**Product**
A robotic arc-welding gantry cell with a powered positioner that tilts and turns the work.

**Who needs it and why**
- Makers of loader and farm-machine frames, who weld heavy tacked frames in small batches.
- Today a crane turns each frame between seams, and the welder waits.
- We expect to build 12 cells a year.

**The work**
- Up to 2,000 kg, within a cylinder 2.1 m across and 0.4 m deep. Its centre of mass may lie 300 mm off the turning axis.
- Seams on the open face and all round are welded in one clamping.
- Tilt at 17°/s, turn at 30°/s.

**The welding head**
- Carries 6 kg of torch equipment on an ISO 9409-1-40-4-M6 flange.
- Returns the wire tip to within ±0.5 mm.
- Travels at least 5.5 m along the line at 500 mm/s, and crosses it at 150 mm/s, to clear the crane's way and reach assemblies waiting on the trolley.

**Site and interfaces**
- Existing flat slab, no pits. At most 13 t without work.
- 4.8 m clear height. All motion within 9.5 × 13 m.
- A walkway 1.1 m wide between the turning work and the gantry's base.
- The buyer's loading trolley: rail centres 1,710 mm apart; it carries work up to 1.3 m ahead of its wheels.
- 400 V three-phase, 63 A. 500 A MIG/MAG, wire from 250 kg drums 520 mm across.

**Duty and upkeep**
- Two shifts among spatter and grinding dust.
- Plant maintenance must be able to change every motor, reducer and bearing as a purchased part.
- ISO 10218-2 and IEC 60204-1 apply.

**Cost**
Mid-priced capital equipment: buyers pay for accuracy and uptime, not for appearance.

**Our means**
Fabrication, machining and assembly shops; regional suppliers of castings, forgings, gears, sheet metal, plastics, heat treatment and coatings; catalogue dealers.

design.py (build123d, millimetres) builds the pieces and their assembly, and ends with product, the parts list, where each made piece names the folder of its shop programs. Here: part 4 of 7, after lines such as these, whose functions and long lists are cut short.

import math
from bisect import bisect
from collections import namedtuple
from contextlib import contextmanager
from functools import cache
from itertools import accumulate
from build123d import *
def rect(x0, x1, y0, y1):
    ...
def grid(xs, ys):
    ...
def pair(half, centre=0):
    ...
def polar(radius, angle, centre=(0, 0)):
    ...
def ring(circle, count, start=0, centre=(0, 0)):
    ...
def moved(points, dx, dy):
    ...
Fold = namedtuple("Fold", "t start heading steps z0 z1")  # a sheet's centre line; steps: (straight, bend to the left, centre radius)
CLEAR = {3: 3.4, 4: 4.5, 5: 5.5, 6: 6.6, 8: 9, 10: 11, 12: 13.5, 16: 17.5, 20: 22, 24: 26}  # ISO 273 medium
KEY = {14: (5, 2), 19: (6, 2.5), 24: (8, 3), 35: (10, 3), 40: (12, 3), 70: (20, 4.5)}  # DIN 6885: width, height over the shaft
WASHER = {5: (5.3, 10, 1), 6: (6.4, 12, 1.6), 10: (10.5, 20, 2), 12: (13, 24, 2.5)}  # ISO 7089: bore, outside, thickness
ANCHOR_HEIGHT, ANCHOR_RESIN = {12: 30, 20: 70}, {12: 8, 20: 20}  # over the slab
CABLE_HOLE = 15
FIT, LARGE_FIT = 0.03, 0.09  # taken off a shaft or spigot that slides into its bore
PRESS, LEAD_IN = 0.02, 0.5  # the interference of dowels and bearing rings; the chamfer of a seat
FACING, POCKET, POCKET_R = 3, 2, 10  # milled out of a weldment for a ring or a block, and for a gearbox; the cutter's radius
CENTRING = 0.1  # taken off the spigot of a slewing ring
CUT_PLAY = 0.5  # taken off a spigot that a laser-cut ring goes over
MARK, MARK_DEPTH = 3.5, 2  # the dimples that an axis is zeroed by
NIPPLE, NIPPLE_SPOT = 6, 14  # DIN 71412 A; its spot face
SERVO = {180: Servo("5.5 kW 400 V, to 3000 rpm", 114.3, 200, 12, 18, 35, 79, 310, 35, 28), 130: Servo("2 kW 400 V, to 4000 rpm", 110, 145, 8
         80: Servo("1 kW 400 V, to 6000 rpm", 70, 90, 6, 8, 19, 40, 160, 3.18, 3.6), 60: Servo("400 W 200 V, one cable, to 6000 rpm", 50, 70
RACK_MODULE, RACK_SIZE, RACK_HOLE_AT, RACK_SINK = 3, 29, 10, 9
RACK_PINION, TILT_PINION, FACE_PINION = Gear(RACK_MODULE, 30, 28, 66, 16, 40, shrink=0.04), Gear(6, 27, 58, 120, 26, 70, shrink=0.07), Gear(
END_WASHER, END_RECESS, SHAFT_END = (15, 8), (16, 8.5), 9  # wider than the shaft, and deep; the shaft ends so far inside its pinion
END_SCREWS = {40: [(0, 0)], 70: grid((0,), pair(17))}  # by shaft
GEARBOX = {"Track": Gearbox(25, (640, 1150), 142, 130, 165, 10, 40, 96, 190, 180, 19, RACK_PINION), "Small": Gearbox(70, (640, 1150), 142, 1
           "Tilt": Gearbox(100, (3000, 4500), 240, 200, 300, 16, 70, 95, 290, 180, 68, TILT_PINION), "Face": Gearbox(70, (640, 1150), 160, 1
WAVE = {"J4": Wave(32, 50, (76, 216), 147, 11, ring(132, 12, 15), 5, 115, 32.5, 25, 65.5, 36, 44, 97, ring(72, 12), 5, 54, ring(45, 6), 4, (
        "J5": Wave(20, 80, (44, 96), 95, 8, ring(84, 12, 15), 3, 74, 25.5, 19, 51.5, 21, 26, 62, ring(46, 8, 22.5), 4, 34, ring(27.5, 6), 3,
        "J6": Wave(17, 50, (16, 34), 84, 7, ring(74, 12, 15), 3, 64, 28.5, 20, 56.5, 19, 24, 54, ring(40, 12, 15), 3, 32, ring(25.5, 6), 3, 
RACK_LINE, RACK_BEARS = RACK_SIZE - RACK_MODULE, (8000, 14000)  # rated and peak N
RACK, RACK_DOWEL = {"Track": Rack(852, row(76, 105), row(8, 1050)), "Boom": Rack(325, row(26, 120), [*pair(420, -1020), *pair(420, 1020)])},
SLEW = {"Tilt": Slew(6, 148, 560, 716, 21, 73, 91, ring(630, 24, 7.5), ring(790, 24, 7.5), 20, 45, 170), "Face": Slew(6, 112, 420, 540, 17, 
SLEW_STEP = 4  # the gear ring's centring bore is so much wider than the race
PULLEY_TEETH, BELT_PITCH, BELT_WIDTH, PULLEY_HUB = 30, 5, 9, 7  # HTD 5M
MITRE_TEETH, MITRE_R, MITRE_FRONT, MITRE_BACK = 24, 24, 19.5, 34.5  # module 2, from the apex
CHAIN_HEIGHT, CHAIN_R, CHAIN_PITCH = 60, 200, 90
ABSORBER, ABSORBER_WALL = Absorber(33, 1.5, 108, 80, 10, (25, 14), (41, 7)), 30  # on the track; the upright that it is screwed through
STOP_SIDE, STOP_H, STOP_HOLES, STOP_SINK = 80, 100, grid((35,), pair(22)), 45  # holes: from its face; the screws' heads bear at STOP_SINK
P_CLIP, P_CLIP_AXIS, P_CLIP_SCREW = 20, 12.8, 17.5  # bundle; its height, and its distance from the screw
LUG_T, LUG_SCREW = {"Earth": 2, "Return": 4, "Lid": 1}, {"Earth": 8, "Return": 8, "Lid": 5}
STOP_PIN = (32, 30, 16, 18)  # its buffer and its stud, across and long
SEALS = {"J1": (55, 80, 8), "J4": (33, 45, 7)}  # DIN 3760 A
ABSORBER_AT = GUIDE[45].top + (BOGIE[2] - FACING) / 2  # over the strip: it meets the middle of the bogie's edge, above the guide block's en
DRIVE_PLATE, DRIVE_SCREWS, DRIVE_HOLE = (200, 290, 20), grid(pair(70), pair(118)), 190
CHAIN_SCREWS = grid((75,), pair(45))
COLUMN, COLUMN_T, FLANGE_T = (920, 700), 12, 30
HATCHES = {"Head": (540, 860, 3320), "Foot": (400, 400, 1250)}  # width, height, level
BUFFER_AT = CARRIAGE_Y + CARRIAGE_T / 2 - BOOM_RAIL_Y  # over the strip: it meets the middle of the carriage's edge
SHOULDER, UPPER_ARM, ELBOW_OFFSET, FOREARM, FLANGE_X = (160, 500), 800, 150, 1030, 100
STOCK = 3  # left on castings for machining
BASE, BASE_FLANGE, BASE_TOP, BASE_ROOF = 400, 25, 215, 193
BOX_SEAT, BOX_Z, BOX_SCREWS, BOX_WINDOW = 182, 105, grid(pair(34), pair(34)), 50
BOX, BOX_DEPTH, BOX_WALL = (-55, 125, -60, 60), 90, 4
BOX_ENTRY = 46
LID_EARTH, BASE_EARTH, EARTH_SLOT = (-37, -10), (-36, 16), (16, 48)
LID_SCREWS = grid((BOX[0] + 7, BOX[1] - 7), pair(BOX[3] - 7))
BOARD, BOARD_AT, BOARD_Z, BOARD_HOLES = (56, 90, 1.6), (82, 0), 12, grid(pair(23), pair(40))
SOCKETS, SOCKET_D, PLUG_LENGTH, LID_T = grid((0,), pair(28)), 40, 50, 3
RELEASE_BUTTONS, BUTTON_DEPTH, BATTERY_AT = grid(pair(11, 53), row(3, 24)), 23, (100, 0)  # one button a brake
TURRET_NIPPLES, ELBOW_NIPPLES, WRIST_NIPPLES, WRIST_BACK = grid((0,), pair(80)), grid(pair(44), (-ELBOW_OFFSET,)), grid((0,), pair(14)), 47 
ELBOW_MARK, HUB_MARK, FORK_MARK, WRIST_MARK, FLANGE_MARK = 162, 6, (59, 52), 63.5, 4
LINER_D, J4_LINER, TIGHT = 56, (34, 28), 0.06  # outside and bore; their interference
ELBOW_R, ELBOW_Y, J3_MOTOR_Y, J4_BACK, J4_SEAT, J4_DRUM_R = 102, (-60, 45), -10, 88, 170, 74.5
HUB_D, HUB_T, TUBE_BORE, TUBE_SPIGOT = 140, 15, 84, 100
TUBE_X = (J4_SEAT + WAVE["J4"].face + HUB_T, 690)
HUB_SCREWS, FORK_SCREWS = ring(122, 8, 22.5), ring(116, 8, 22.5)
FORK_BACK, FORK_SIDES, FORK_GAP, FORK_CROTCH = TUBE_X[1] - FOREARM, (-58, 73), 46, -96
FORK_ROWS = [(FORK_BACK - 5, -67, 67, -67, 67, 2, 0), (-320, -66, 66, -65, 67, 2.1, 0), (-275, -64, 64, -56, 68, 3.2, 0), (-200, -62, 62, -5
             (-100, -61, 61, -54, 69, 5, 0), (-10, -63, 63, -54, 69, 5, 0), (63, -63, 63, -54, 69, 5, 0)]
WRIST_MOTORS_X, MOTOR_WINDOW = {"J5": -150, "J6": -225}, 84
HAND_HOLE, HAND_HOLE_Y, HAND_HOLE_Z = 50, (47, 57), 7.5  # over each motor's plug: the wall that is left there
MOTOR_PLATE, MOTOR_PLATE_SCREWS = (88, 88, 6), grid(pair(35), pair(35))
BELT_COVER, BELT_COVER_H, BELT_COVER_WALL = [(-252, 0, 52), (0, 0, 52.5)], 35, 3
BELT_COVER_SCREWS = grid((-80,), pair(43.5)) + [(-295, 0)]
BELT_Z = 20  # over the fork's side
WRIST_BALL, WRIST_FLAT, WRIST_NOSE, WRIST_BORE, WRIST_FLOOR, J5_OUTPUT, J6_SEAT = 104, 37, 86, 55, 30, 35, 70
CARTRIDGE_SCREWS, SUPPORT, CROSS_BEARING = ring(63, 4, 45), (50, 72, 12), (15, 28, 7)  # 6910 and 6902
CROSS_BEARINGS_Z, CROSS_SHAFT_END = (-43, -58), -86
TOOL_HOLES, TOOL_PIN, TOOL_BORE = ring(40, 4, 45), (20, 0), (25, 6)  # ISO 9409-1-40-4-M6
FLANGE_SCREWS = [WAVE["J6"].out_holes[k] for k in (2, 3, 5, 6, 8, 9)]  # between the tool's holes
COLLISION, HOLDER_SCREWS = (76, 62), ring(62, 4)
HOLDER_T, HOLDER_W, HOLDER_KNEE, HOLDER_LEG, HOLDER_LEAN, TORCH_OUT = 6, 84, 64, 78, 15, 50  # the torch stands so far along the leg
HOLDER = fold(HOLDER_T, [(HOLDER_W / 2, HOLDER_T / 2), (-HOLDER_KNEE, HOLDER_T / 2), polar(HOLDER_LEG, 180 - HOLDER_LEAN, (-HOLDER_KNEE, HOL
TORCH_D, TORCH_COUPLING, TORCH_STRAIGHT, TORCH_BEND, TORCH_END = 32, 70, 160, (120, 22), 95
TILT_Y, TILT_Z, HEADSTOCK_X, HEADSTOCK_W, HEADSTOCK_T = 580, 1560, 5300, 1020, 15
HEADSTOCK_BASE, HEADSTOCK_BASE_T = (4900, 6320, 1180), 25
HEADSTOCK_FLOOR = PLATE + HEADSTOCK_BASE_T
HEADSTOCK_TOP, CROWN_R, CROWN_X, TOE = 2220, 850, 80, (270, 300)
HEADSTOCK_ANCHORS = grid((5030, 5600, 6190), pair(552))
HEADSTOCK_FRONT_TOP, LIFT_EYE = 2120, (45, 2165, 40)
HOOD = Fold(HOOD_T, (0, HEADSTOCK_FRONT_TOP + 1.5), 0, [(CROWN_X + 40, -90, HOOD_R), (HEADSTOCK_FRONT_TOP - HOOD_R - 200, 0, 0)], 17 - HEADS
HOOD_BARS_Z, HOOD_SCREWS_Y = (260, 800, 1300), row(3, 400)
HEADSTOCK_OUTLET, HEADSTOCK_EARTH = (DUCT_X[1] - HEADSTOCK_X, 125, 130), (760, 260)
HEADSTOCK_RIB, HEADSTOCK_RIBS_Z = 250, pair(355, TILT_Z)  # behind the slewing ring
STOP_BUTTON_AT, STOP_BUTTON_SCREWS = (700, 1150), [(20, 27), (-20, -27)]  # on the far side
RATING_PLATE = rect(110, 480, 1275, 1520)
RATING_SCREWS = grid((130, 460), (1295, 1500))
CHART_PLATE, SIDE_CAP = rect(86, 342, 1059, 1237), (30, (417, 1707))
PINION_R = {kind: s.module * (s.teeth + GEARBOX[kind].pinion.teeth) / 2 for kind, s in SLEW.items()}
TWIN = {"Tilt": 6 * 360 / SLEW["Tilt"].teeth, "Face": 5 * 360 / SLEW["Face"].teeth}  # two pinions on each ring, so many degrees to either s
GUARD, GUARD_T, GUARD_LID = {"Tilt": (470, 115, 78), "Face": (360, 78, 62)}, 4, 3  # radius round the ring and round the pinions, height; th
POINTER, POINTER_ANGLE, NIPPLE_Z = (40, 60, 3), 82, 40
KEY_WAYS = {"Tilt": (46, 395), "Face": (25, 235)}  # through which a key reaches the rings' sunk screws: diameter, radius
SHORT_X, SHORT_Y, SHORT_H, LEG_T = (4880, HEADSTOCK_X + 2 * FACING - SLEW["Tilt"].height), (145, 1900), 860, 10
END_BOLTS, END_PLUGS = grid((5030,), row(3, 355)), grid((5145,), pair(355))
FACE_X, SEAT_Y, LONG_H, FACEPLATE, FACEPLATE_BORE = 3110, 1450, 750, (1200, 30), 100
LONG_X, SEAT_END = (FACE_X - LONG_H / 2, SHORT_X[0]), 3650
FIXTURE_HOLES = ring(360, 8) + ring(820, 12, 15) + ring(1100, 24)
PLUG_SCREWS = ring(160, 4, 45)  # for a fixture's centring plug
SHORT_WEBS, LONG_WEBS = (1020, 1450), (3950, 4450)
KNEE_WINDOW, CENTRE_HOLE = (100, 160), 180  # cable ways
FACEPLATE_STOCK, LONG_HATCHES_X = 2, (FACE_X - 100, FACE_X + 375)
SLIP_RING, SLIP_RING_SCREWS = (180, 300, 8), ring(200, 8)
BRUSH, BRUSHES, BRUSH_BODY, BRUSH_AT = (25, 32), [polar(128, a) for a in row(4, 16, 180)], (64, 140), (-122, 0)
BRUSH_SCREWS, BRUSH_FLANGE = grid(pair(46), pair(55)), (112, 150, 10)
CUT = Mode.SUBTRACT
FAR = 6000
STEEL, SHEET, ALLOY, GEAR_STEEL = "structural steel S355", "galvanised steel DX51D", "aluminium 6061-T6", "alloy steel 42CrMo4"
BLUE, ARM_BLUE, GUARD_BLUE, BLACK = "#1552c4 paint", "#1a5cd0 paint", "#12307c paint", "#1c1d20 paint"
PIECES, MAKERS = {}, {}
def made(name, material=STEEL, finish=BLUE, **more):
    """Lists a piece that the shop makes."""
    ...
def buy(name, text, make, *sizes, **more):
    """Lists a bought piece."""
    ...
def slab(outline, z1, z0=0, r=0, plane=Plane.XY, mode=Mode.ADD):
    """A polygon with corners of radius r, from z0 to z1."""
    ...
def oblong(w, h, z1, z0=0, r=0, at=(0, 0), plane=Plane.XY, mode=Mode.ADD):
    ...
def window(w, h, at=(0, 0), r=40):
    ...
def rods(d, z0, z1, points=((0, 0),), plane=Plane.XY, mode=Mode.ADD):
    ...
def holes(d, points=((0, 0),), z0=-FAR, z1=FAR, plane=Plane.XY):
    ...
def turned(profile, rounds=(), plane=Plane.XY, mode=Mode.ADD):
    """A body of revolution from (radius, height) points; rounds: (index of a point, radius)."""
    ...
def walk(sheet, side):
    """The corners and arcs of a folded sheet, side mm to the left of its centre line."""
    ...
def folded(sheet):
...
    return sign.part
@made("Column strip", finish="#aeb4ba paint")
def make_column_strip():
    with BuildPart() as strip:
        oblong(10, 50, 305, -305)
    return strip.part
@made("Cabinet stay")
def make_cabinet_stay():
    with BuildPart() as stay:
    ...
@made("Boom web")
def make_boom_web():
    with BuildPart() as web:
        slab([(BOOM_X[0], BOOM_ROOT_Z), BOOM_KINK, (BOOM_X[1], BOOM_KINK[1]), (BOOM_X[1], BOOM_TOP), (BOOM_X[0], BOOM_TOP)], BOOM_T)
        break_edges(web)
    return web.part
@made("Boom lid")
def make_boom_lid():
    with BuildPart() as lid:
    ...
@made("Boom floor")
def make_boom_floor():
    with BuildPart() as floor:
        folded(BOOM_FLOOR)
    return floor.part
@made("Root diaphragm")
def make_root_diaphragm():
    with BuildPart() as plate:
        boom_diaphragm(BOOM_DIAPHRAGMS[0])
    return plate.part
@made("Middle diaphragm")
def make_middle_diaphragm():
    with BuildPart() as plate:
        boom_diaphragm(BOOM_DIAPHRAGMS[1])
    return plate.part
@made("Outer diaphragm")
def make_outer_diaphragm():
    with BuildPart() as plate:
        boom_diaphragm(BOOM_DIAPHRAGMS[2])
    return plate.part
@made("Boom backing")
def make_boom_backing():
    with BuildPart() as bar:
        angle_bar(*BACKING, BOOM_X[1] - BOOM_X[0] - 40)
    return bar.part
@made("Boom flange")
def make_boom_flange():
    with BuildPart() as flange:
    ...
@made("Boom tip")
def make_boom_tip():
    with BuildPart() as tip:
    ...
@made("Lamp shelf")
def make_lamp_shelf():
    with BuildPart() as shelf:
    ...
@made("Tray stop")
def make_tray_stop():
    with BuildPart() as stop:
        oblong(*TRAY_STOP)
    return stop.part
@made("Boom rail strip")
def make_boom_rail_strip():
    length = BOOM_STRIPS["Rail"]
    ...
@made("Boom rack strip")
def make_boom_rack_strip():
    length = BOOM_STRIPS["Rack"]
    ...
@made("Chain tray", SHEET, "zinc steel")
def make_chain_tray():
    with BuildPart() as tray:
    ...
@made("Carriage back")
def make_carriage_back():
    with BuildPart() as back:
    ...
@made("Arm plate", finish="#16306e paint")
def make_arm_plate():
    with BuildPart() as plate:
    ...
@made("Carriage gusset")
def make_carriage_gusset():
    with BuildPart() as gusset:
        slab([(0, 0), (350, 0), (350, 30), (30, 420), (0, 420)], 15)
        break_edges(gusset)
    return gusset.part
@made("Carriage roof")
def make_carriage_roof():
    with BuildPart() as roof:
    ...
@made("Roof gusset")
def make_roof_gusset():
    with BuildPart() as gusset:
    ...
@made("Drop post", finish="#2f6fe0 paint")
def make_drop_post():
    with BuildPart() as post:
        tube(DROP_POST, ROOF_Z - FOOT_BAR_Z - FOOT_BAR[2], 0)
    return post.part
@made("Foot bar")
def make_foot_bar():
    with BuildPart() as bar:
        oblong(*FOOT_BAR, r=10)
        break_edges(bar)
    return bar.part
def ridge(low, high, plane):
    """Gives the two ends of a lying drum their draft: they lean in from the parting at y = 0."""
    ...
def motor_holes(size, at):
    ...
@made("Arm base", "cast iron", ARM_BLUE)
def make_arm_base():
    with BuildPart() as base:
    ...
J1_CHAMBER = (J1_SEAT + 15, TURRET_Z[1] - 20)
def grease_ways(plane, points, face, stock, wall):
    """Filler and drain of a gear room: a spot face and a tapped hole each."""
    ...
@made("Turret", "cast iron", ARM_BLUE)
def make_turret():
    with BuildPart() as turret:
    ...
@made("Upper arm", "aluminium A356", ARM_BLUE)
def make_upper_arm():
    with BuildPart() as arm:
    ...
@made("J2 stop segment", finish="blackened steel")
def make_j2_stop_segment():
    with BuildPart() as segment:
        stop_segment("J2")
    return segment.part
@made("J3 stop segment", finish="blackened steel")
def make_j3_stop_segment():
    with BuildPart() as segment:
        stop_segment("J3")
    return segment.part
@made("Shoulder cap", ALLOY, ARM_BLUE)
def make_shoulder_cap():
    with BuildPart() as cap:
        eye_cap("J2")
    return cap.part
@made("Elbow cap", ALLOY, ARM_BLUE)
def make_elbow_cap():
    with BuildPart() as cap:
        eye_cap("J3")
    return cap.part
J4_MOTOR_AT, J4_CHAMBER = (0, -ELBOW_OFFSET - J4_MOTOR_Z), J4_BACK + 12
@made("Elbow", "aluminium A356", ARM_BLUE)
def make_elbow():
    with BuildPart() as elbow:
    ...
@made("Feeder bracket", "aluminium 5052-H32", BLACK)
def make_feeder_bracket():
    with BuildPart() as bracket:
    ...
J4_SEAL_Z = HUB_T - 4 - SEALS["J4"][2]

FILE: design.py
@made("Forearm hub", ALLOY, ARM_BLUE)
def make_forearm_hub():
    w, r = WAVE["J4"], HUB_D / 2
    with BuildPart() as hub:
        turned([(w.bore / 2, 0), (w.output / 2, 0), (w.output / 2, -2.5), (w.output / 2 + 0.5, -3), (r - 1, -3), (r, -2), (r, HUB_T), (TUBE_SPIGOT / 2 + 0.5, HUB_T), (TUBE_SPIGOT / 2, HUB_T - 0.5),
                (TUBE_SPIGOT / 2, HUB_T - 4), (w.bore / 2, HUB_T - 4)])
        seat(SEALS["J4"][1], J4_SEAL_Z, HUB_T - 4)
        holes(CLEAR[5], w.out_holes)
        holes(6, HUB_SCREWS)
        holes(MARK, [(0, -HUB_MARK)], r - MARK_DEPTH, r, BEHIND)
    return hub.part


@made("Forearm tube", ALLOY, ARM_BLUE)
def make_forearm_tube():
    length, bore, spigot = TUBE_X[1] - TUBE_X[0], TUBE_BORE / 2, (TUBE_SPIGOT - LARGE_FIT) / 2
    with BuildPart() as forearm:
        turned([(bore, -3.5), (spigot - 0.5, -3.5), (spigot, -3), (spigot, 0), (HUB_D / 2, 0), (HUB_D / 2, 10), (53.5, 10), (53.5, 60), (47.5, 0.55 * length), (50.5, length - 50), (50.5, length - 10),
                (66, length - 10), (66, length), (spigot, length), (spigot, length + 3), (spigot - 0.5, length + 3.5), (bore, length + 3.5)], [(6, 2), (7, 1500), (8, 3000), (9, 1500), (10, 2)])
        holes(CLEAR[6], HUB_SCREWS, 0, 10)
        holes(CLEAR[6], FORK_SCREWS, length - 10, length)
    return forearm.part


J5_SEAT = J5_OUTPUT + WAVE["J5"].face - WAVE["J5"].thick


@cache
def fork_casting():
    """About the J5 axis, which is z; x points forward."""
    pad = [(x, y, r + 3) for x, y, r in BELT_COVER]
    with BuildPart() as raw:
        add(sculpted(FORK_ROWS, end=FORK_ROWS[-1][0]))
        add(drafted(pad, [(30, 0), (FORK_SIDES[1] + STOCK, 2)]))
        add(drafted(pad, [(FORK_SIDES[0] - STOCK, 2), (-20, 0)]))
        ridge(FORK_ROWS[0][0] + 0.1, 100, face_at((0, 0, 0), (0, 1, 0), (0, 0, 1)))
    return raw.part


@cache
def fork_room_core():
    with BuildPart() as core:
        slab(rect(*pair(HAND_HOLE_Y[0]), FORK_SIDES[0] + 11, FORK_SIDES[1] - 11), FORK_CROTCH - 10, -275, 18, ALONG_X)
        rods(TUBE_BORE - 4, FORK_BACK - 50, -270, plane=ALONG_X)
        for x, z0, z1 in ((WRIST_MOTORS_X["J5"], 0, FORK_SIDES[1] + 30), (WRIST_MOTORS_X["J6"], 0, FORK_SIDES[0] - 30)):
            turned([(0, z0), (MOTOR_WINDOW / 2 - 2, z0), (MOTOR_WINDOW / 2 - 5, z1), (0, z1)], plane=face_at((x, 0, 0), (0, 0, 1), (1, 0, 0)))
    return core.part


@cache
def fork_gap_core():
    with BuildPart() as core:
        slab(rect(FORK_CROTCH, 100, -FORK_GAP, FORK_GAP), 100, -100, 12, Plane.XZ)
        turned([(0, WRIST_FLAT + 2), (50, WRIST_FLAT + 2), (54, FORK_GAP + 1), (0, FORK_GAP + 1)], mode=CUT)
    return core.part


FORK_CUTS = [Flat(Plane.XY, (-312, 70, -70, 70), FORK_SIDES[1], FORK_SIDES[1] + STOCK + 1), Seat(Plane.XY, (0, 0), WAVE["J5"].flange + 3, J5_SEAT, FORK_SIDES[1]), Seat(Plane.XY, (0, 0), WAVE["J5"].body, WRIST_FLAT + 1, J5_SEAT, fit=True),
             Seat(Plane.XY, (WRIST_MOTORS_X["J5"], 0), MOTOR_WINDOW, 52, FORK_SIDES[1], 70), Holes(Plane.XY, WAVE["J5"].case_holes, 3, J5_SEAT, 8),
             Holes(Plane.XY, moved(MOTOR_PLATE_SCREWS, WRIST_MOTORS_X["J5"], 0), 5, FORK_SIDES[1], 18), Holes(Plane.XY, BELT_COVER_SCREWS, 4, FORK_SIDES[1], 13),
             Flat(BELOW, (-312, 70, -70, 70), -FORK_SIDES[0], 8 - FORK_SIDES[0], True), Seat(BELOW, (0, 0), SUPPORT[1] + PRESS, FORK_GAP - 1, -FORK_SIDES[0], fit=True), Seat(BELOW, (WRIST_MOTORS_X["J6"], 0), MOTOR_WINDOW, 39, -FORK_SIDES[0], 70),
             Holes(BELOW, moved(MOTOR_PLATE_SCREWS, WRIST_MOTORS_X["J6"], 0), 5, -FORK_SIDES[0], 16), Holes(BELOW, BELT_COVER_SCREWS, 4, -FORK_SIDES[0], 13),
             Seat(BEHIND, (0, 0), 142, -FORK_BACK, 6 - FORK_BACK, 74), Seat(BEHIND, (0, 0), TUBE_SPIGOT, -FORK_BACK - 4, -FORK_BACK, 74, True), Holes(BEHIND, FORK_SCREWS, 6, -FORK_BACK, 16),
             *(Seat(Plane.XZ, (x, HAND_HOLE_Z), d, floor, top) for x in WRIST_MOTORS_X.values() for d, floor, top in ((HAND_HOLE + 10, HAND_HOLE_Y[1], 65), (HAND_HOLE, HAND_HOLE_Y[0] - 4, HAND_HOLE_Y[1])))]


@made("Wrist fork", "aluminium A356", ARM_BLUE)
def make_wrist_fork():
    with BuildPart() as fork:
        add(fork_casting())
        add(fork_room_core(), mode=CUT)
        add(fork_gap_core(), mode=CUT)
        machined(FORK_CUTS)
        holes(MARK, [(0, FORK_MARK[1])], FORK_MARK[0] - MARK_DEPTH, 70, ALONG_X)
    return fork.part


MOTOR_SEAT = Seat(BELOW, (0, 0), SERVO[60].pilot, -MOTOR_PLATE[2], 0, fit=True)


@made("Motor plate", ALLOY, "aluminium")
def make_motor_plate():
    with BuildPart() as plate:
        oblong(*MOTOR_PLATE, r=8)
        machined([MOTOR_SEAT])
        holes(5, motor_holes(60, (0, 0)))
        with BuildSketch():
            with Locations(*MOTOR_PLATE_SCREWS):
                SlotCenterToCenter(3, 6)  # tensions the belt
        extrude(amount=MOTOR_PLATE[2], mode=CUT)
    return plate.part


@made("Belt cover", "PA12", ARM_BLUE)
def make_belt_cover():
    h, wall = BELT_COVER_H, BELT_COVER_WALL
    with BuildPart() as cover:
        extrude(Face(blob(BELT_COVER)), amount=h, dir=(0, 0, 1))
        fillet(cover.faces().sort_by(Axis.Z)[-1].edges(), 20)
        with BuildPart(mode=CUT) as room:
            extrude(Face(blob(BELT_COVER, wall)), amount=h - wall, dir=(0, 0, 1))
            fillet(room.faces().sort_by(Axis.Z)[-1].edges(), 20 - wall)
            holes(14, BELT_COVER_SCREWS)  # the screws' wells stand up to the roof, and keep spatter off the belt
        holes(CLEAR[4], BELT_COVER_SCREWS)
        holes(8, BELT_COVER_SCREWS, 8, h)
    return cover.part


WRIST_CUTS = [Seat(Plane.XY, (0, 0), 114, WRIST_FLAT, WRIST_BALL / 2), Seat(Plane.XY, (0, 0), WAVE["J5"].output, J5_OUTPUT, WRIST_FLAT, fit=True), Holes(Plane.XY, WAVE["J5"].out_holes, CLEAR[4], J5_OUTPUT, 7),
              Seat(Plane.XY, (0, 0), 22, WRIST_FLOOR - 6, J5_OUTPUT),
              Seat(BELOW, (0, 0), 114, WRIST_FLAT, WRIST_BALL / 2), Seat(BELOW, (0, 0), WRIST_BORE, -WRIST_FLOOR, WRIST_FLAT, fit=True), Holes(BELOW, CARTRIDGE_SCREWS, 3, WRIST_FLAT, 10),
              Holes(ALONG_X, WAVE["J6"].case_holes, 3, J6_SEAT, 10), Holes(Plane.XY, [(WRIST_MARK, 0)], MARK, WRIST_NOSE / 2, MARK_DEPTH),
              *grease_ways(BEHIND, WRIST_NIPPLES, WRIST_BACK, WRIST_BALL / 2 - WRIST_BACK, 20)]


@cache
def wrist_blank():
    ball, nose, seat = WRIST_BALL / 2, WRIST_NOSE / 2, WAVE["J6"].body / 2
    neck, floor = math.sqrt(ball ** 2 - nose ** 2), J6_SEAT - WAVE["J6"].depth - 1
    with BuildPart() as blank:
        with BuildSketch():
            with BuildLine():
                RadiusArc((-ball, 0), (neck, nose), ball)
                Polyline((neck, nose), (J6_SEAT, nose), (J6_SEAT, seat + 0.5), (J6_SEAT - 0.5, seat), (floor, seat), (floor, 26.5), (10, 26.5), (10, 0), (-ball, 0))
            make_face()
        revolve(axis=Axis.X)
    return blank.part


@made("Wrist", ALLOY, ARM_BLUE)
def make_wrist():
    with BuildPart() as wrist:
        add(wrist_blank())
        machined(WRIST_CUTS)
    return wrist.part


@made("Cross cartridge", "steel C45", "bright steel")
def make_cross_cartridge():
    (inner, outer), top, r = CROSS_BEARINGS_Z, -WRIST_FLAT, (SUPPORT[0] + PRESS / 2) / 2
    seat, spigot, end = (CROSS_BEARING[1] + PRESS) / 2, (WRIST_BORE - FIT) / 2, FORK_SIDES[0] - 6
    with BuildPart() as cartridge:
        turned([(17, top + 4), (spigot - 0.5, top + 4), (spigot, top + 3.5), (spigot, top), (35.5, top), (35.5, top - 5), (27.5, top - 5), (27.5, -FORK_GAP), (r, -FORK_GAP), (r, FORK_SIDES[0]),
                (23.5, FORK_SIDES[0]), (23.5, FORK_SIDES[0] - 2.15), (r, FORK_SIDES[0] - 2.15), (r, end + 0.5), (r - 0.5, end), (seat + 0.5, end), (seat, end + 0.5), (seat, outer + CROSS_BEARING[2]),
                (12, outer + CROSS_BEARING[2]), (12, inner), (seat, inner), (seat, top + 0.5), (seat + 0.5, top + 1), (17, top + 1)])
        holes(CLEAR[3], CARTRIDGE_SCREWS)
    return cartridge.part


CROSS_FLATS_Z = (-30.5, FORK_SIDES[0] - BELT_Z + 6 + PULLEY_HUB / 2)
CROSS_FLATS = [Flat(ALONG_X, (-8, 8, *pair(3, z)), 6, 7) for z in CROSS_FLATS_Z]  # under the set screws


@made("Cross shaft", "steel C45", "bright steel")
def make_cross_shaft():
    r, end, clip = (CROSS_BEARING[0] + PRESS / 2) / 2, (14 - FIT) / 2, CROSS_BEARINGS_Z[1]
    with BuildPart() as shaft:
        turned([(0, -20), (end - 0.5, -20), (end, -20.5), (end, -MITRE_BACK), (9, -MITRE_BACK), (9, -36), (r, -36), (r, clip), (7.15, clip), (7.15, clip - 1.1), (r, clip - 1.1), (r, clip - 3.5), (end, clip - 4),
                (end, CROSS_SHAFT_END + 0.5), (end - 0.5, CROSS_SHAFT_END), (0, CROSS_SHAFT_END)])
        machined(CROSS_FLATS)
    return shaft.part


TOOL_FLANGE_T = FLANGE_X - J6_SEAT - WAVE["J6"].face
TOOL_FLANGE_CUTS = [Holes(Plane.XY, points, d, TOOL_FLANGE_T, depth) for points, d, depth in (
    (FLANGE_SCREWS, 6.5, 3.5), (FLANGE_SCREWS, CLEAR[3], TOOL_FLANGE_T), (TOOL_HOLES, 6, TOOL_FLANGE_T), ([TOOL_PIN], 6 - PRESS, TOOL_FLANGE_T))]


@made("Tool flange", "steel C45", "blackened steel")
def make_tool_flange():
    w, t, r, floor = WAVE["J6"], TOOL_FLANGE_T, TOOL_BORE[0] / 2, TOOL_FLANGE_T - TOOL_BORE[1]
    with BuildPart() as flange:
        turned([(0, 0), (w.output / 2, 0), (w.output / 2, -1.5), (w.output / 2 + 0.5, -2), (31.5, -2), (31.5, t - 1), (30.5, t), (r + LEAD_IN, t), (r, t - LEAD_IN), (r, floor), (0, floor)])  # it shuts the reducer's hollow shaft
        machined(TOOL_FLANGE_CUTS)
        holes(MARK, [(0, -FLANGE_MARK)], 31.5 - MARK_DEPTH, 31.5, ALONG_Y)
    return flange.part


TORCH_SEAT = face_at((*polar(HOLDER_T / 2, 90 - HOLDER_LEAN, polar(TORCH_OUT, 180 - HOLDER_LEAN, (-HOLDER_KNEE, HOLDER_T / 2))), 0), (*polar(1, 90 - HOLDER_LEAN), 0), (*polar(1, -HOLDER_LEAN), 0))


@made("Torch holder", "mild steel S235", "#26272b paint")
def make_torch_holder():
    """It holds the torch beside the wrist, so that the cable comes in line with the neck; the neck leans back to the sixth axis."""
    with BuildPart() as holder:
        folded(HOLDER)
        holes(CLEAR[5], HOLDER_SCREWS, 0, HOLDER_T, ALONG_Y)
        with BuildSketch(TORCH_SEAT) as socket:
            Circle(TORCH_D / 2 + 0.1)
            Polygon(*rect(TORCH_D / 2 - 0.9, TORCH_D, -TORCH_D, TORCH_D), align=None, mode=CUT)
        extrude(socket.sketch, amount=-HOLDER_T, mode=CUT)
    return holder.part


@made("Turret liner", ALLOY, "aluminium")
def make_turret_liner():
    """Keeps the cables off the reducer's fast hollow shaft; the gear room's seal runs on it."""
    r, run, top = LINER_D / 2, SEALS["J1"][0] / 2, J1_CHAMBER[1]
    with BuildPart() as liner:
        turned([(r - 3, BASE_ROOF), (run - 1, BASE_ROOF), (run, BASE_ROOF + 3), (run, top - 2), (r + 4, top - 2), (r + 4, top), (r + TIGHT / 2, top), (r + TIGHT / 2, top + 23), (r - 0.5, top + 25), (r - 3, top + 25)])
    return liner.part


@made("Elbow liner", ALLOY, "aluminium")
def make_elbow_liner():
    r, run, bore = J4_LINER[0] / 2, SEALS["J4"][0] / 2, J4_LINER[1] / 2
    with BuildPart() as liner:
        turned([(bore, J4_BACK - 4), (r + 3, J4_BACK - 4), (r + 3, J4_BACK), (r + TIGHT / 2, J4_BACK), (r + TIGHT / 2, J4_CHAMBER), (run, J4_CHAMBER + 2), (run, TUBE_X[0] - 3), (run - 1, TUBE_X[0]), (bore, TUBE_X[0])])
    return liner.part


@made("Connector box", "PA12", "#9aa3ad paint")
def make_connector_box():
    x0, x1, y0, y1 = BOX
    with BuildPart() as case:
        slab(rect(*BOX), BOX_DEPTH, r=7)
        slab(rect(x0 + BOX_WALL, x1 - BOX_WALL, y0 + BOX_WALL, y1 - BOX_WALL), BOX_DEPTH, BOX_WALL, 3, mode=CUT)
        rods(12, BOX_WALL, BOX_DEPTH, LID_SCREWS)
        rods(8, BOX_WALL, BOARD_Z, moved(BOARD_HOLES, *BOARD_AT))
        holes(2.8, LID_SCREWS, BOX_DEPTH - 14, BOX_DEPTH)
        holes(2.3, moved(BOARD_HOLES, *BOARD_AT), 2, BOARD_Z)
        holes(BOX_ENTRY)
        oblong(*EARTH_SLOT, BOX_WALL, r=3, at=(BASE_EARTH[0], 0), mode=CUT)
        holes(CLEAR[5], BOX_SCREWS)
    return case.part


BATTERY_SCREWS = moved(grid((0,), pair(34)), *BATTERY_AT)


@made("Connector lid", "aluminium 5052-H32", "aluminium")
def make_connector_lid():
    with BuildPart() as lid:
        slab(rect(*BOX), LID_T, r=7)
        holes(3.9, LID_SCREWS)
        holes(SOCKET_D + 0.5, SOCKETS)
        holes(12.2, RELEASE_BUTTONS)
        holes(CLEAR[3], BATTERY_SCREWS)
        holes(CLEAR[5], [LID_EARTH])
    return lid.part


@made("Brake board", "FR4", "green plastic")
def make_brake_board():
    with BuildPart() as board:
        oblong(*BOARD)
        holes(3.2, BOARD_HOLES)
    return board.part


# ================================================================ positioner
HEADSTOCK_INSIDE = HEADSTOCK_W - 2 * HEADSTOCK_T
HOOD_FRONT_SCREWS = grid((FLANGE_T / 2,), HOOD_SCREWS_Y)


def pinions_at(kind, way, centre=(0, 0)):
    return [polar(PINION_R[kind], way + angle, centre) for angle in pair(TWIN[kind])]


def ring_seat(kind, plane, at, face):
    """The cuts for a ring's inner race, and for the pilots of its two gearboxes, in one set-up. The plate's face is at this height of the plane."""
    s, way = SLEW[kind], 90 if kind == "Tilt" else 0
    return [Recess(plane, at, s.bore - CENTRING, s.race + SLEW_STEP, face - FACING, face),
            *(Seat(plane, point, GEARBOX[kind].pilot, face - FLANGE_T, face, GEARBOX[kind].pilot - 5, True) for point in pinions_at(kind, way, at))]


def gearbox_pocket(kind, plane, points, face):
    """The face for both gearboxes, on the plate's back."""
    (x0, x1), (y0, y1), reach = *map(sorted, zip(*points)), GEARBOX[kind].size / 2 + 2
    return Pocket(plane, (x0 - reach, x1 + reach, y0 - reach, y1 + reach), face - POCKET, face, points[0])


def gear_ring_seat(kind, plane, at, face):
    s = SLEW[kind]
    return Recess(plane, at, s.race + SLEW_STEP - CENTRING, s.module * (s.teeth + 2) + 4, face - FACING, face)


def gearbox_screws(kind, points):
    holes(GEARBOX[kind].screw, [hole for point in points for hole in ring(GEARBOX[kind].circle, 4, 45, point)])


TILT_PINIONS, FACE_PINIONS = pinions_at("Tilt", -90, (0, TILT_Z)), pinions_at("Face", 0)
FRONT_CUTS = [*ring_seat("Tilt", BELOW, (0, -TILT_Z), 0), gearbox_pocket("Tilt", Plane.XY, TILT_PINIONS, FLANGE_T)]
SEAT_CUTS = [*ring_seat("Face", Plane.XY, (0, 0), FLANGE_T), gearbox_pocket("Face", BELOW, FACE_PINIONS, 0)]
LEG_CUT = gear_ring_seat("Tilt", Plane.XY, (TILT_Y, 0), FLANGE_T)
FACEPLATE_BACK = [gear_ring_seat("Face", BELOW, (0, 0), 0), Recess(BELOW, (0, 0), SLIP_RING[0] - CUT_PLAY, SLIP_RING[1] + 4, -FACING, 0)]
FACEPLATE_SINK = FACEPLATE[1] - 17
FACEPLATE_CUTS = [Seat(Plane.XY, (0, 0), FACEPLATE_BORE, 0, FACEPLATE[1], fit=True), *(Seat(Plane.XY, point, 26, FACEPLATE_SINK, FACEPLATE[1]) for point in SLEW["Face"].outer_holes)]
FRONT_HOLDING, LEG_HOLDING, FACEPLATE_HOLDING = ring(440, 4, 45, (0, TILT_Z)), ring(440, 4, 45, (TILT_Y, 0)), ring(960, 4)  # M8, for the mill


@made("Headstock base")
def make_headstock_base():
    x0, x1, w = HEADSTOCK_BASE
    with BuildPart() as base:
        slab(rect(x0, x1, *pair(w / 2)), HEADSTOCK_BASE_T, r=20)
        window(700, 800, (HEADSTOCK_X + 480, 0), 80)
        break_edges(base)
        holes(CLEAR[20], HEADSTOCK_ANCHORS)
    return base.part


def headstock_side():
    back, spring = CROWN_X + CROWN_R, HEADSTOCK_TOP - CROWN_R
    slab([(-TOE[0], HEADSTOCK_FLOOR), (back, HEADSTOCK_FLOOR), (back, spring), (CROWN_X, spring), (CROWN_X, HEADSTOCK_TOP), (0, HEADSTOCK_TOP), (0, TOE[1]), (-60, TOE[1] - 90), (-TOE[0], HEADSTOCK_FLOOR + 40)], HEADSTOCK_T)
    with Locations((CROWN_X, spring)):
        Cylinder(CROWN_R, HEADSTOCK_T, 90, align=(Align.MIN, Align.MIN, Align.MIN))
    holes(LIFT_EYE[2], [LIFT_EYE[:2]])


@made("Near side")
def make_near_side():
    with BuildPart() as side:
        headstock_side()
        break_edges(side)
        holes(6, RATING_SCREWS)
        holes(SIDE_CAP[0], [SIDE_CAP[1]])
    return side.part


@made("Far side")
def make_far_side():
    with BuildPart() as side:
        headstock_side()
        break_edges(side)
        holes(4, moved(STOP_BUTTON_SCREWS, *STOP_BUTTON_AT))
        holes(CABLE_HOLE, [STOP_BUTTON_AT])
        holes(8, [HEADSTOCK_EARTH])
        holes(HEADSTOCK_OUTLET[2], [HEADSTOCK_OUTLET[:2]])
    return side.part


@made("Headstock front")
def make_headstock_front():
    with BuildPart() as front:
        slab(rect(*pair(HEADSTOCK_INSIDE / 2), HEADSTOCK_FLOOR, HEADSTOCK_FRONT_TOP), FLANGE_T)
        holes(CENTRE_HOLE, [(0, TILT_Z)])
        holes(CLEAR[20], moved(SLEW["Tilt"].inner_holes, 0, TILT_Z))
        machined(FRONT_CUTS)
        gearbox_screws("Tilt", TILT_PINIONS)
        holes(KEY_WAYS["Tilt"][0], [(0, TILT_Z + KEY_WAYS["Tilt"][1])])
        holes(8, FRONT_HOLDING)
        holes(8, [(y, -x) for x, y in HOOD_FRONT_SCREWS], HEADSTOCK_FRONT_TOP - 20, HEADSTOCK_FRONT_TOP, ALONG_Y)
    return front.part


@made("Headstock rib")
def make_headstock_rib():
    with BuildPart() as rib:
        slab(rect(FLANGE_T, FLANGE_T + HEADSTOCK_RIB, *pair(HEADSTOCK_INSIDE / 2)), HEADSTOCK_T)
    return rib.part


@made("Hood bar")
def make_hood_bar():
    with BuildPart() as bar:
        oblong(15, 60, HEADSTOCK_INSIDE / 2, -HEADSTOCK_INSIDE / 2)
        holes(8, grid((0,), HOOD_SCREWS_Y), plane=ALONG_X)
    return bar.part


@made("Headstock hood", "steel DC01")
def make_headstock_hood():
    with BuildPart() as hood:
        folded(HOOD)
        break_rim(hood, HOOD)
        holes(CLEAR[8], HOOD_FRONT_SCREWS, plane=ALONG_Y)
        holes(CLEAR[8], grid(HOOD_BARS_Z, HOOD_SCREWS_Y), plane=ALONG_X)
    return hood.part


def guard_fold(kind):
    """The band round a ring and its two pinions, which lie toward -y."""
    (big, small, height), (x, y) = GUARD[kind], pinions_at(kind, -90)[1]
    lean = math.asin((big - small) / PINION_R[kind])
    leg, bend = PINION_R[kind] * math.cos(lean), TWIN[kind] + 90 - math.degrees(lean)
    return Fold(GUARD_T, (0, y - small), 0, [(x, bend, small), (leg, 360 - 2 * bend, big), (leg, bend, small), (x - 2, 0, 0)], 0, height)


def guard(kind):
    folded(guard_fold(kind))
    holes(NIPPLE, [(0, NIPPLE_Z)], 0, FAR, ALONG_X)


def guard_lid(kind):
    """It leaves 4 mm round the ring's teeth."""
    s, outline = SLEW[kind], list(walk(guard_fold(kind), -GUARD_T / 2))[1:-1]
    with BuildSketch() as sketch:
        with BuildLine():
            for points in outline + [(outline[-1][-1], outline[0][0])]:
                Line(*points) if len(points) == 2 else ThreePointArc(*points)
        make_face()
    extrude(sketch.sketch, amount=GUARD_LID, dir=(0, 0, 1))
    holes(s.module * (s.teeth + 2) + 8)


@made("Ring guard", "mild steel S235", GUARD_BLUE)
def make_ring_guard():
    with BuildPart() as band:
        guard("Tilt")
    return band.part


@made("Ring guard lid", "mild steel S235", GUARD_BLUE)
def make_ring_guard_lid():
    with BuildPart() as lid:
        guard_lid("Tilt")
        break_edges(lid)
    return lid.part


@made("Face guard", "mild steel S235", GUARD_BLUE)
def make_face_guard():
    with BuildPart() as band:
        guard("Face")
    return band.part


@made("Face guard lid", "mild steel S235", GUARD_BLUE)
def make_face_guard_lid():
    with BuildPart() as lid:
        guard_lid("Face")
        break_edges(lid)
    return lid.part


@made("Pointer", "mild steel S235", "#d5d8dc paint")
def make_pointer():
    """At zero its edge lines up with a dimple on what turns."""
    long, high, t = POINTER
    with BuildPart() as pointer:
        slab([(0, 0), (long, 0), (long, high / 3), (long / 3, high), (0, high)], t)
    return pointer.part


@made("Chart plate", "aluminium 5052-H32", "aluminium")
def make_chart_plate():
    with BuildPart() as sign:
        slab(CHART_PLATE, 2, r=6)
        break_edges(sign)
    return sign.part


@made("Rating plate", "aluminium 5052-H32", "aluminium")
def make_rating_plate():
    with BuildPart() as sign:
        slab(RATING_PLATE, 2, r=6)
        break_edges(sign)
        holes(CLEAR[6], RATING_SCREWS)
    return sign.part


SHORT_INSIDE = (SHORT_X[0] + LEG_T, SHORT_X[1] - FLANGE_T, *pair(SHORT_H / 2 - LEG_T))
LONG_MID_Y = (SEAT_Y + SHORT_Y[1]) / 2


@made("Short leg back")
def make_short_leg_back():
    with BuildPart() as back:
        slab(rect(*SHORT_Y, *pair(SHORT_H / 2)), FLANGE_T)
        break_edges(back)
        holes(CENTRE_HOLE, [(TILT_Y, 0)])
        holes(20, moved(SLEW["Tilt"].outer_holes, TILT_Y, 0))
        machined([LEG_CUT])
        holes(8, LEG_HOLDING)
    return back.part


@made("Short leg wall")
def make_short_leg_wall():
    with BuildPart() as wall:
        slab(rect(*SHORT_Y, *pair(SHORT_H / 2)), LEG_T)
        break_edges(wall)
        holes(CENTRE_HOLE, [(LONG_MID_Y, 0)])
    return wall.part


@made("Short leg flank")
def make_short_leg_flank():
    with BuildPart() as flank:
        slab(rect(*SHORT_INSIDE[:2], *SHORT_Y), LEG_T)
    return flank.part


@made("Short leg web")
def make_short_leg_web():
    with BuildPart() as web:
        diaphragm(SHORT_INSIDE[1] - SHORT_INSIDE[0], SHORT_H - 2 * LEG_T, LEG_T, 20, KNEE_WINDOW)
    return web.part


@made("Knee plate")
def make_knee_plate():
    """It carries a flank of the long leg on through the short one."""
    with BuildPart() as plate:
        slab(rect(*SHORT_INSIDE[:2], SHORT_WEBS[1] + LEG_T, SHORT_Y[1] - LEG_T), LEG_T)
    return plate.part


@made("Short leg end")
def make_short_leg_end():
    with BuildPart() as end:
        slab(rect(*SHORT_INSIDE), LEG_T)
    return end.part


@made("Short leg frame")
def make_short_leg_frame():
    with BuildPart() as frame:
        slab(rect(*SHORT_INSIDE), 25)
        holes(24, END_BOLTS)
        holes(20, END_PLUGS)
    return frame.part


@made("Balance plate")
def make_balance_plate():
    with BuildPart() as plate:
        slab(rect(SHORT_X[0], SHORT_X[1] - FACING - 1, *pair(SHORT_H / 2)), 25)
        break_edges(plate)
        holes(MARK, [(SHORT_X[1] - 10, (SHORT_Y[0] - 25 - TILT_Y) / math.tan(math.radians(POINTER_ANGLE)))], 25 - MARK_DEPTH, 25)  # under the pointer when the work lies flat
        holes(CLEAR[24], END_BOLTS)
        holes(CLEAR[20], END_PLUGS)
    return plate.part


@made("Faceplate seat")
def make_faceplate_seat():
    with BuildPart() as seat:
        slab(rect(LONG_X[0] - FACE_X, SEAT_END - FACE_X, *pair(LONG_H / 2)), FLANGE_T)
        window(BRUSH_BODY[0] + 4, BRUSH_BODY[1] + 4, BRUSH_AT, 8)
        break_edges(seat)
        holes(16, SLEW["Face"].inner_holes)
        machined(SEAT_CUTS)
        gearbox_screws("Face", FACE_PINIONS)
        holes(8, moved(BRUSH_SCREWS, *BRUSH_AT))
    return seat.part


@made("Long leg front")
def make_long_leg_front():
    with BuildPart() as front:
        slab(rect(SEAT_END, LONG_X[1], *pair(LONG_H / 2)), LEG_T)
        break_edges(front)
    return front.part


@made("Long leg rear")
def make_long_leg_rear():
    with BuildPart() as rear:
        slab(rect(*LONG_X, *pair(LONG_H / 2)), LEG_T)
        for x in LONG_HATCHES_X:  # behind the brushes, and behind the drives
            window(*HATCHES["Foot"][:2], (x, 0))
        break_edges(rear)
        holes(8, [point for x in LONG_HATCHES_X for point in hatch_screws("Foot", (x, 0))])
    return rear.part


@made("Long leg flank")
def make_long_leg_flank():
    back = SHORT_Y[1] - LEG_T
    with BuildPart() as flank:
        slab([(LONG_X[0], SEAT_Y + FLANGE_T), (SEAT_END + 1, SEAT_Y + FLANGE_T), (SEAT_END + 1, SEAT_Y + LEG_T), (LONG_X[1], SEAT_Y + LEG_T), (LONG_X[1], back), (LONG_X[0], back)], LEG_T)
    return flank.part


@made("Long leg web")
def make_long_leg_web():
    with BuildPart() as web:
        diaphragm(SHORT_Y[1] - SEAT_Y - 2 * LEG_T, LONG_H - 2 * LEG_T, LEG_T, 20, (250, 500))
    return web.part


@made("Long leg end")
def make_long_leg_end():
    with BuildPart() as end:
        slab(rect(SEAT_Y + FLANGE_T, SHORT_Y[1] - LEG_T, *pair(LONG_H / 2 - LEG_T)), LEG_T)
    return end.part


@made("Faceplate", finish="grey steel")
def make_faceplate():
    d, t = FACEPLATE
    with BuildPart() as plate:
        rods(d, 0, t)
        break_edges(plate)
        machined(FACEPLATE_CUTS + FACEPLATE_BACK)
        holes(CLEAR[16], SLEW["Face"].outer_holes)
        holes(16, FIXTURE_HOLES)
        chamfer([edge for edge in plate.faces().sort_by(Axis.Z)[-1].edges() if edge.radius < FACEPLATE_BORE / 2], LEAD_IN)  # the mouths of threads and counterbores
        holes(8, PLUG_SCREWS + FACEPLATE_HOLDING)
        holes(6, SLIP_RING_SCREWS, 0, FACING + 16)
        holes(KEY_WAYS["Face"][0], [(KEY_WAYS["Face"][1], 0)])
        holes(MARK, [polar(GUARD["Face"][0] + 20, POINTER_ANGLE + 90)], 0, MARK_DEPTH)
    return plate.part


@made("Slip ring", "copper", "copper")
def make_slip_ring():
    bore, outside, t = SLIP_RING
    with BuildPart() as track:
        turned(rect(bore / 2, outside / 2, 0, t))
        countersunk(6, SLIP_RING_SCREWS, t)
    return track.part


# ================================================================ assembly: every copy, in the order in which it goes in
PLACES, BODIES, JOINS, JOINTS, COUPLES, STOPS, DRIVES, ORDER = {}, {"floor": []}, [], [], [], [], [], [[]]
MOTORS = {}
UP, DOWN, RIGHT, LEFT, AWAY, TOWARD = (0, 0, 1), (0, 0, -1), (1, 0, 0), (-1, 0, 0), (0, 1, 0), (0, -1, 0)
FRONT, SIDE, OVER = Location(Plane.XZ), Location(Plane.YZ), Rot(180, 0, 0)  # a plate's thickness then points to -y, to +x, and down
SCREWS = {"Cap screw": ("ISO4762 M", make_cap_screw), "Hex bolt": ("ISO4017 M", make_hex_bolt), "Button screw": ("ISO7380 M", make_button_screw), "Flush screw": ("ISO10642 M", make_flush_screw),
          "Set screw": ("ISO4026 M", make_set_screw), "Tapping screw": ("TAPPING ", make_tapping_screw)}


def at(origin, normal, across):
    return Location(face_at(origin, normal, across))


def spot(frame, point=(0, 0, 0)):
    return [round(v, 4) for v in (frame * Pos(*point)).position]


def way_of(frame, way=UP):
    return [round(v, 6) for v in (frame * Pos(*way)).position - frame.position]


def add_copy(name, body, place):
    PLACES.setdefault(name, []).append(place)
    BODIES.setdefault(body, []).append(copy := f"{name}-{len(PLACES[name])}")
    return copy

@cache
def own_box(name):
    make, sizes = MAKERS[name]
    box = make(*sizes).bounding_box(optimal=False)
    return [(x, y, z) for x in (box.min.X, box.max.X) for y in (box.min.Y, box.max.Y) for z in (box.min.Z, box.max.Z)]


@cache
def box_of(copy):
    name, _, number = copy.rpartition("-")
    return [(min(values), max(values)) for values in zip(*[spot(PLACES[name][int(number) - 1], corner) for corner in own_box(name)])]


def touching(copy, name):
    """The copies of a piece that lie against this copy."""
    others = [f"{name}-{k + 1}" for k in range(len(PLACES[name]))]
    return [other for other in others if other != copy and all(a0 < b1 + 1.1 and b0 < a1 + 1.1 for (a0, a1), (b0, b1) in zip(box_of(copy), box_of(other)))]


def step(copies, way, travel):
    ORDER[-1].append({"put": copies, **({"from": list(way), "travel": travel} if way else {})})
    return copies


def from_aside(way, reach=200):
    """The last step's copies come in from this side, under what overhangs them."""
    last = ORDER[-1][-1]
    last["path"] = [list(Vector(*last.pop("from")) * last.pop("travel")), list(Vector(*way) * reach)]


def put(name, body, places, way=UP, travel=500, to=(), join="weld"):
    """One step of the assembly; to: the pieces that it is joined to. Welds are MAG fillet and corner welds."""
    copies = [add_copy(name, body, place) for place in (places if isinstance(places, list) else [places])]
    JOINS.extend([copy, other, join] for copy in copies for target in to for other in touching(copy, target))
    return step(copies, way, travel)


def put_unit(parts, way=UP, travel=500):
    return step([add_copy(*part) for part in parts], way, travel)


def screws(kind, d, length, body, frame, points, z=0, under=False, singly=False, travel=0, washer=False):
    """Screws that bear at height z of the frame, from above or from under it. Those that turn or shake get thread locker, which is left off"""
    standard, make = SCREWS[kind]
    name = f"{kind} {standard.partition(' ')[2]}{d}x{length}"
    buy(name, f"{standard}{d}x{length}", make, d, length)
    places = [frame * Pos(x, y, z) * (OVER if under else Location()) for x, y in points]
    if washer:
        put(f"Washer M{d}", body, places, way_of(places[0]), 10)
        places = [place * Pos(0, 0, WASHER[d][2]) for place in places]
    for batch in places if singly else [places]:
        put(name, body, batch, way_of(places[0]), travel or length + 5)


def anchors(d, frame, points, plate="Floor pad"):
    put(f"Anchor M{d}", "floor", [frame * Pos(x, y) for x, y in points], UP, 50, [plate], "glue")


def anchor_nuts(d, frame, points, z):
    put(f"Nut M{d}", "floor", [frame * Pos(x, y, z) for x, y in points], UP, ANCHOR_HEIGHT[d])


def grommet(body, frame, t, w, h=0, r=0, bores=(), kind="", to=()):
    """Lines an opening in a wall that lies from z = 0 to t of the frame."""
    size = f"{w:g}x{h:g}" if h else f"{w:g}"
    name, text = (f"{kind} cable entry", "split cable entry with strain relief") if bores else (f"Grommet {size}x{t:g}", "rubber grommet")
    buy(name, f"{text} for a {size} opening in {t:g} mm", make_grommet, w, h or w, r, t, bores, material="rubber", finish="black rubber")
    put(name, body, frame, way_of(frame), t + 5, to, "snap")


def blanking_cap(body, frame, t, d, to):
    buy(name := f"Blanking cap {d}", f"rubber blanking cap for a {d} hole in {t} mm", make_blanking_cap, d, t, material="rubber", finish="black rubber")
    put(name, body, frame, way_of(frame), t + 5, to, "snap")


def grease_points(body, frame, points, face):
    """A nipple to fill a gear room, and a screw to drain and vent it."""
    put("Grease nipple", body, frame * Pos(*points[0], face), way_of(frame), 10)
    screws("Button screw", NIPPLE, 8, body, frame, points[1:], face)


def stop_pin(body, frame):
    return put("Stop pin", body, frame, way_of(frame), STOP_PIN[3] + 5)[0]


def dowels(pin, body, places, way, to):
    """A round pin, and a diamond pin that leaves the distance between them free. The places lie in the joint's face."""
    toward, out = Plane(places[1]).to_local_coords(places[0].position), Pos(0, 0, -pin.head)
    put(f"Dowel {pin.d}x{pin.length}", body, places[0] * out, way, pin.length + 10, to, "press")
    put(f"Diamond pin {pin.d}x{pin.length}", body, places[1] * out * Rot(0, 0, math.degrees(math.atan2(toward.Y, toward.X))), way, pin.length + 10, to, "press")


def lug(kind, body, frame):
    """On bare metal, under its own screw."""
    put(f"{kind} lug", body, frame, way_of(frame), 30)
    screws("Cap screw", LUG_SCREW[kind], 12, body, frame, [(0, 0)], LUG_T[kind])


def p_clip(body, frame):
    """The loom runs along the frame's y, over its origin."""
    put("P-clip", body, frame, way_of(frame), 30)
    screws("Cap screw", 6, 12, body, frame, [(P_CLIP_SCREW, 0)], 2, washer=True)


@contextmanager
def group(name, way=UP, travel=1000, path=None):
    """What is built aside, and then goes in as one."""
    ORDER.append([])
    yield
    steps = ORDER.pop()
    ORDER[-1].append({"group": name, "steps": steps})
    ORDER[-1].append({"put": [f"@{name}"], "path": path}) if path else step([f"@{name}"], way, travel)


def hinge(name, on, moves, frame, span=None):
    JOINTS.append({"name": name, "type": "hinge", "on": on, "moves": moves, "at": spot(frame), "axis": way_of(frame), **({"range": list(span)} if span else {})})


def follows(name, on, frame, drive, ratio, between, **more):
    """A shaft on a hinge of its own, geared to another joint."""
    hinge(name, on, name, frame)
    COUPLES.append({"follows": name, "drive": drive, **({"ratio": round(ratio, 6)} if ratio else {}), "between": between, **more})


def motor(size, body, rotor, frame, spin=0):
    """A servo with its face on the frame and its shaft toward -z; gives its stator and rotor."""
    parts = [(f"Motor {size} stator", body, frame), (f"Motor {size} rotor", rotor, frame * Rot(0, 0, spin)), (f"Motor {size} brake", body, frame), (f"Motor {size} encoder", body, frame)]
    MOTORS[rotor] = (size, body, frame)
    return put_unit(parts, way_of(frame), SERVO[size].reach + 40)[:2]


def motor_plug(body, frame, stator):
    place = frame * at((0.62 * 60, 0, socket_z(60)), RIGHT, UP)
    JOINS.append([put("Motor plug", body, place, way_of(place), 40)[0], stator, "press"])


def motor_screws(size, body, frame, length):
    screws("Cap screw", SERVO[size].screw, length, body, frame, motor_holes(size, (0, 0)), SERVO[size].flange)


def drive(joint, by, size, ratio, speed, efficiency, bears, motors=1, **more):
    """Rated and peak output from the motors' torque and the gearing, but no more than reducer or rack bears."""
    rated = SERVO[size].torque * ratio * efficiency
    DRIVES.append({"joint": joint, "by": by, "rated": round(motors * min(rated, bears[0])), "peak": round(motors * min(2.5 * rated, bears[1])), "speed": speed, "brake": True, **more})


def keyed_gear(name, g, body, frame, shaft):
    """A motor's pinion, flush with the shaft's end, in retaining compound, with a set screw on the key."""
    copy = put(name, body, frame, way_of(frame, DOWN), 150)[0]
    JOINS.append([copy, shaft, "glue"])
    screws("Set screw", g.set_screw, 6, body, frame * Location(ALONG_X), [(0, g.width + g.hub_length / 2)], g.bore / 2 + KEY[g.bore][1] + 6)
    return copy


def shrunk_gear(name, g, body, frame, shaft):
    """A gearbox's pinion goes hot over the key and against the collar; the end washer keeps it there."""
    copy = put(name, body, frame, way_of(frame, DOWN), 150)[0]
    JOINS.append([copy, shaft, "press"])
    washer = frame * Pos(0, 0, END_RECESS[1]) * OVER
    put("Large end washer" if g is TILT_PINION else "Small end washer", body, washer, way_of(washer), 20)
    screws("Flush screw", 12, 30, body, washer, END_SCREWS[g.bore], END_WASHER[1])
    return copy


def geared_drive(name, joint, kind, body, frame, spin, gear_name, mate, ratio):
    """Planetary gearbox with its pinion; the frame is its flange. Gives the stator and rotor of its motor."""
    g, shaft, rotor = GEARBOX[kind], f"{name} pinion", f"{name} rotor"
    turned_frame = frame * Rot(0, 0, spin)
    _, output, sleeve = put_unit([(f"{kind} gearbox case", body, frame), (f"{kind} gearbox output", shaft, turned_frame), (f"{kind} gearbox input", rotor, frame)], way_of(frame), 200)
    follows(shaft, body, frame, joint, ratio, [shrunk_gear(gear_name, g.pinion, shaft, turned_frame * Pos(0, 0, -g.reach - SHAFT_END), output), mate])
    follows(rotor, body, frame, shaft, g.ratio, [sleeve, output], unit=True)
    by = motor(g.motor, body, rotor, frame * Pos(0, 0, g.length))
    motor_screws(g.motor, body, frame * Pos(0, 0, g.length), 35 if g.motor == 180 else 25)
    return by


def rack_drive(joint, kind, body, frame, rack, offset, sense, speed):
    """The frame is the drive plate's underside, with -x toward the rack; offset: of the pinion along the frame's y, from a gap of the rack."""
    g, radius = GEARBOX[kind], RACK_MODULE * RACK_PINION.teeth / 2
    with group(f"{joint} drive", way_of(frame), 400):
        put("Drive plate", body, frame)
        by = geared_drive(joint, joint, kind, body, frame * Pos(0, 0, DRIVE_PLATE[2]) * Rot(0, 0, 180), math.degrees(offset / radius), "Rack pinion", rack, sense * math.degrees(1 / radius))
        screws("Cap screw", g.screw, 35, body, frame, ring(g.circle, 4, 45), under=True)
    screws("Cap screw", 12, 45, body, frame, DRIVE_SCREWS, DRIVE_PLATE[2], washer=True)
    drive(joint, by, g.motor, g.ratio * 1000 / radius, speed, 0.88, RACK_BEARS)

def ring_drive(joint, kind, body, frame, spin, length, travel, speed):
    """Two like drives on one ring, screwed on from behind. The controller holds them against each other, which takes out the backlash;
    under load they pull together, and both brakes share it. The frame lies on the ring's axis, with x between them."""
    g, ratio, motors = GEARBOX[kind], SLEW[kind].teeth / GEARBOX[kind].pinion.teeth, []
    for role, angle in zip(("master", "slave"), pair(TWIN[kind])):
        flange = frame * Pos(*polar(PINION_R[kind], angle))
        with group(f"{joint} {role} drive", way_of(frame), travel):
            motors.append(geared_drive(f"{joint} {role}", joint, kind, body, flange, spin + angle, f"{kind} pinion", f"{kind} gear ring-1", ratio))
        screws("Cap screw", g.screw, length, body, flange, ring(g.circle, 4, 45), 2 * g.screw)
    drive(joint, motors[0], g.motor, g.ratio * ratio, speed, 0.88, [0.95 * ratio * torque for torque in g.bears], len(motors))


def ring_guard(name, kind, body, frame, plate):
    """Band, lid and pointer, welded on; the frame lies on the plate, with z away from it and the pinions toward -y."""
    big, _, height = GUARD[kind]
    put(name, body, frame, way_of(frame), to=[plate])
    put(f"{name} lid", body, frame * Pos(0, 0, height), way_of(frame), to=[name])
    put("Pointer", body, frame * Rot(0, 0, POINTER_ANGLE) * at((big + GUARD_T / 2, POINTER[2] / 2, height + GUARD_LID), TOWARD, DOWN), way_of(frame), to=[name])
    put("Grease nipple", body, frame * at((big + GUARD_T / 2, 0, NIPPLE_Z), RIGHT, UP), way_of(frame, RIGHT), 10)


def lay_rack(kind, body, frame, strip):
    """Against its shoulder; each butted length is screwed and pinned."""
    put(f"{kind} rack", body, frame, way_of(frame), 100)
    screws("Cap screw", 8, 35, body, frame, rack_holes(kind), RACK_SIZE - RACK_SINK)
    put("Dowel {}x{}".format(*RACK_DOWEL), body, [frame * Pos(x, y, RACK_SIZE - RACK_DOWEL[1]) for x, y in rack_dowels(kind)], way_of(frame), 50, [strip], "press")


def end_stop(body, frame):
    """The frame lies on the strip under the block's face: x into the block, z up."""
    with group(f"end stop {len(PLACES.get('Buffer', [])) + 1}", way_of(frame), 60):
        put("Stop block", body, frame * Pos(STOP_SIDE / 2, 0))
        buffer = put("Buffer", body, frame * at((0, 0, BUFFER_AT), LEFT, UP), way_of(frame, LEFT), 20)[0]
    screws("Cap screw", 12, 60, body, frame, STOP_HOLES, STOP_SINK, travel=STOP_H + 20)
    return buffer


def track_stop(frame):
    """The frame is as for an end stop. Once the block's screws are tight, the absorber is screwed in from behind, set level with its twin and locked."""
    axis, behind = frame * at((0, 0, ABSORBER_AT), LEFT, UP), way_of(frame, RIGHT)
    put("Absorber block", "floor", frame * Pos(STOP_SIDE / 2, 0), UP, 60)
    screws("Cap screw", 12, 60, "floor", frame, STOP_HOLES, STOP_SINK)
    absorber = put("Shock absorber", "floor", axis, behind, STOP_SIDE + ABSORBER.reach + 10)[0]
    put("Absorber nut", "floor", axis * Pos(0, 0, -STOP_SIDE) * OVER, behind, 40)
    return absorber


def moving_chain(kind, body, frame, way, length):
    put(f"{kind} chain upper run", body, frame, way, 300)
    screws("Button screw", 8, length, body, frame, CHAIN_SCREWS, CHAIN_HEIGHT + 2 * CHAIN_R, under=True, travel=CHAIN_HEIGHT + length + 5)
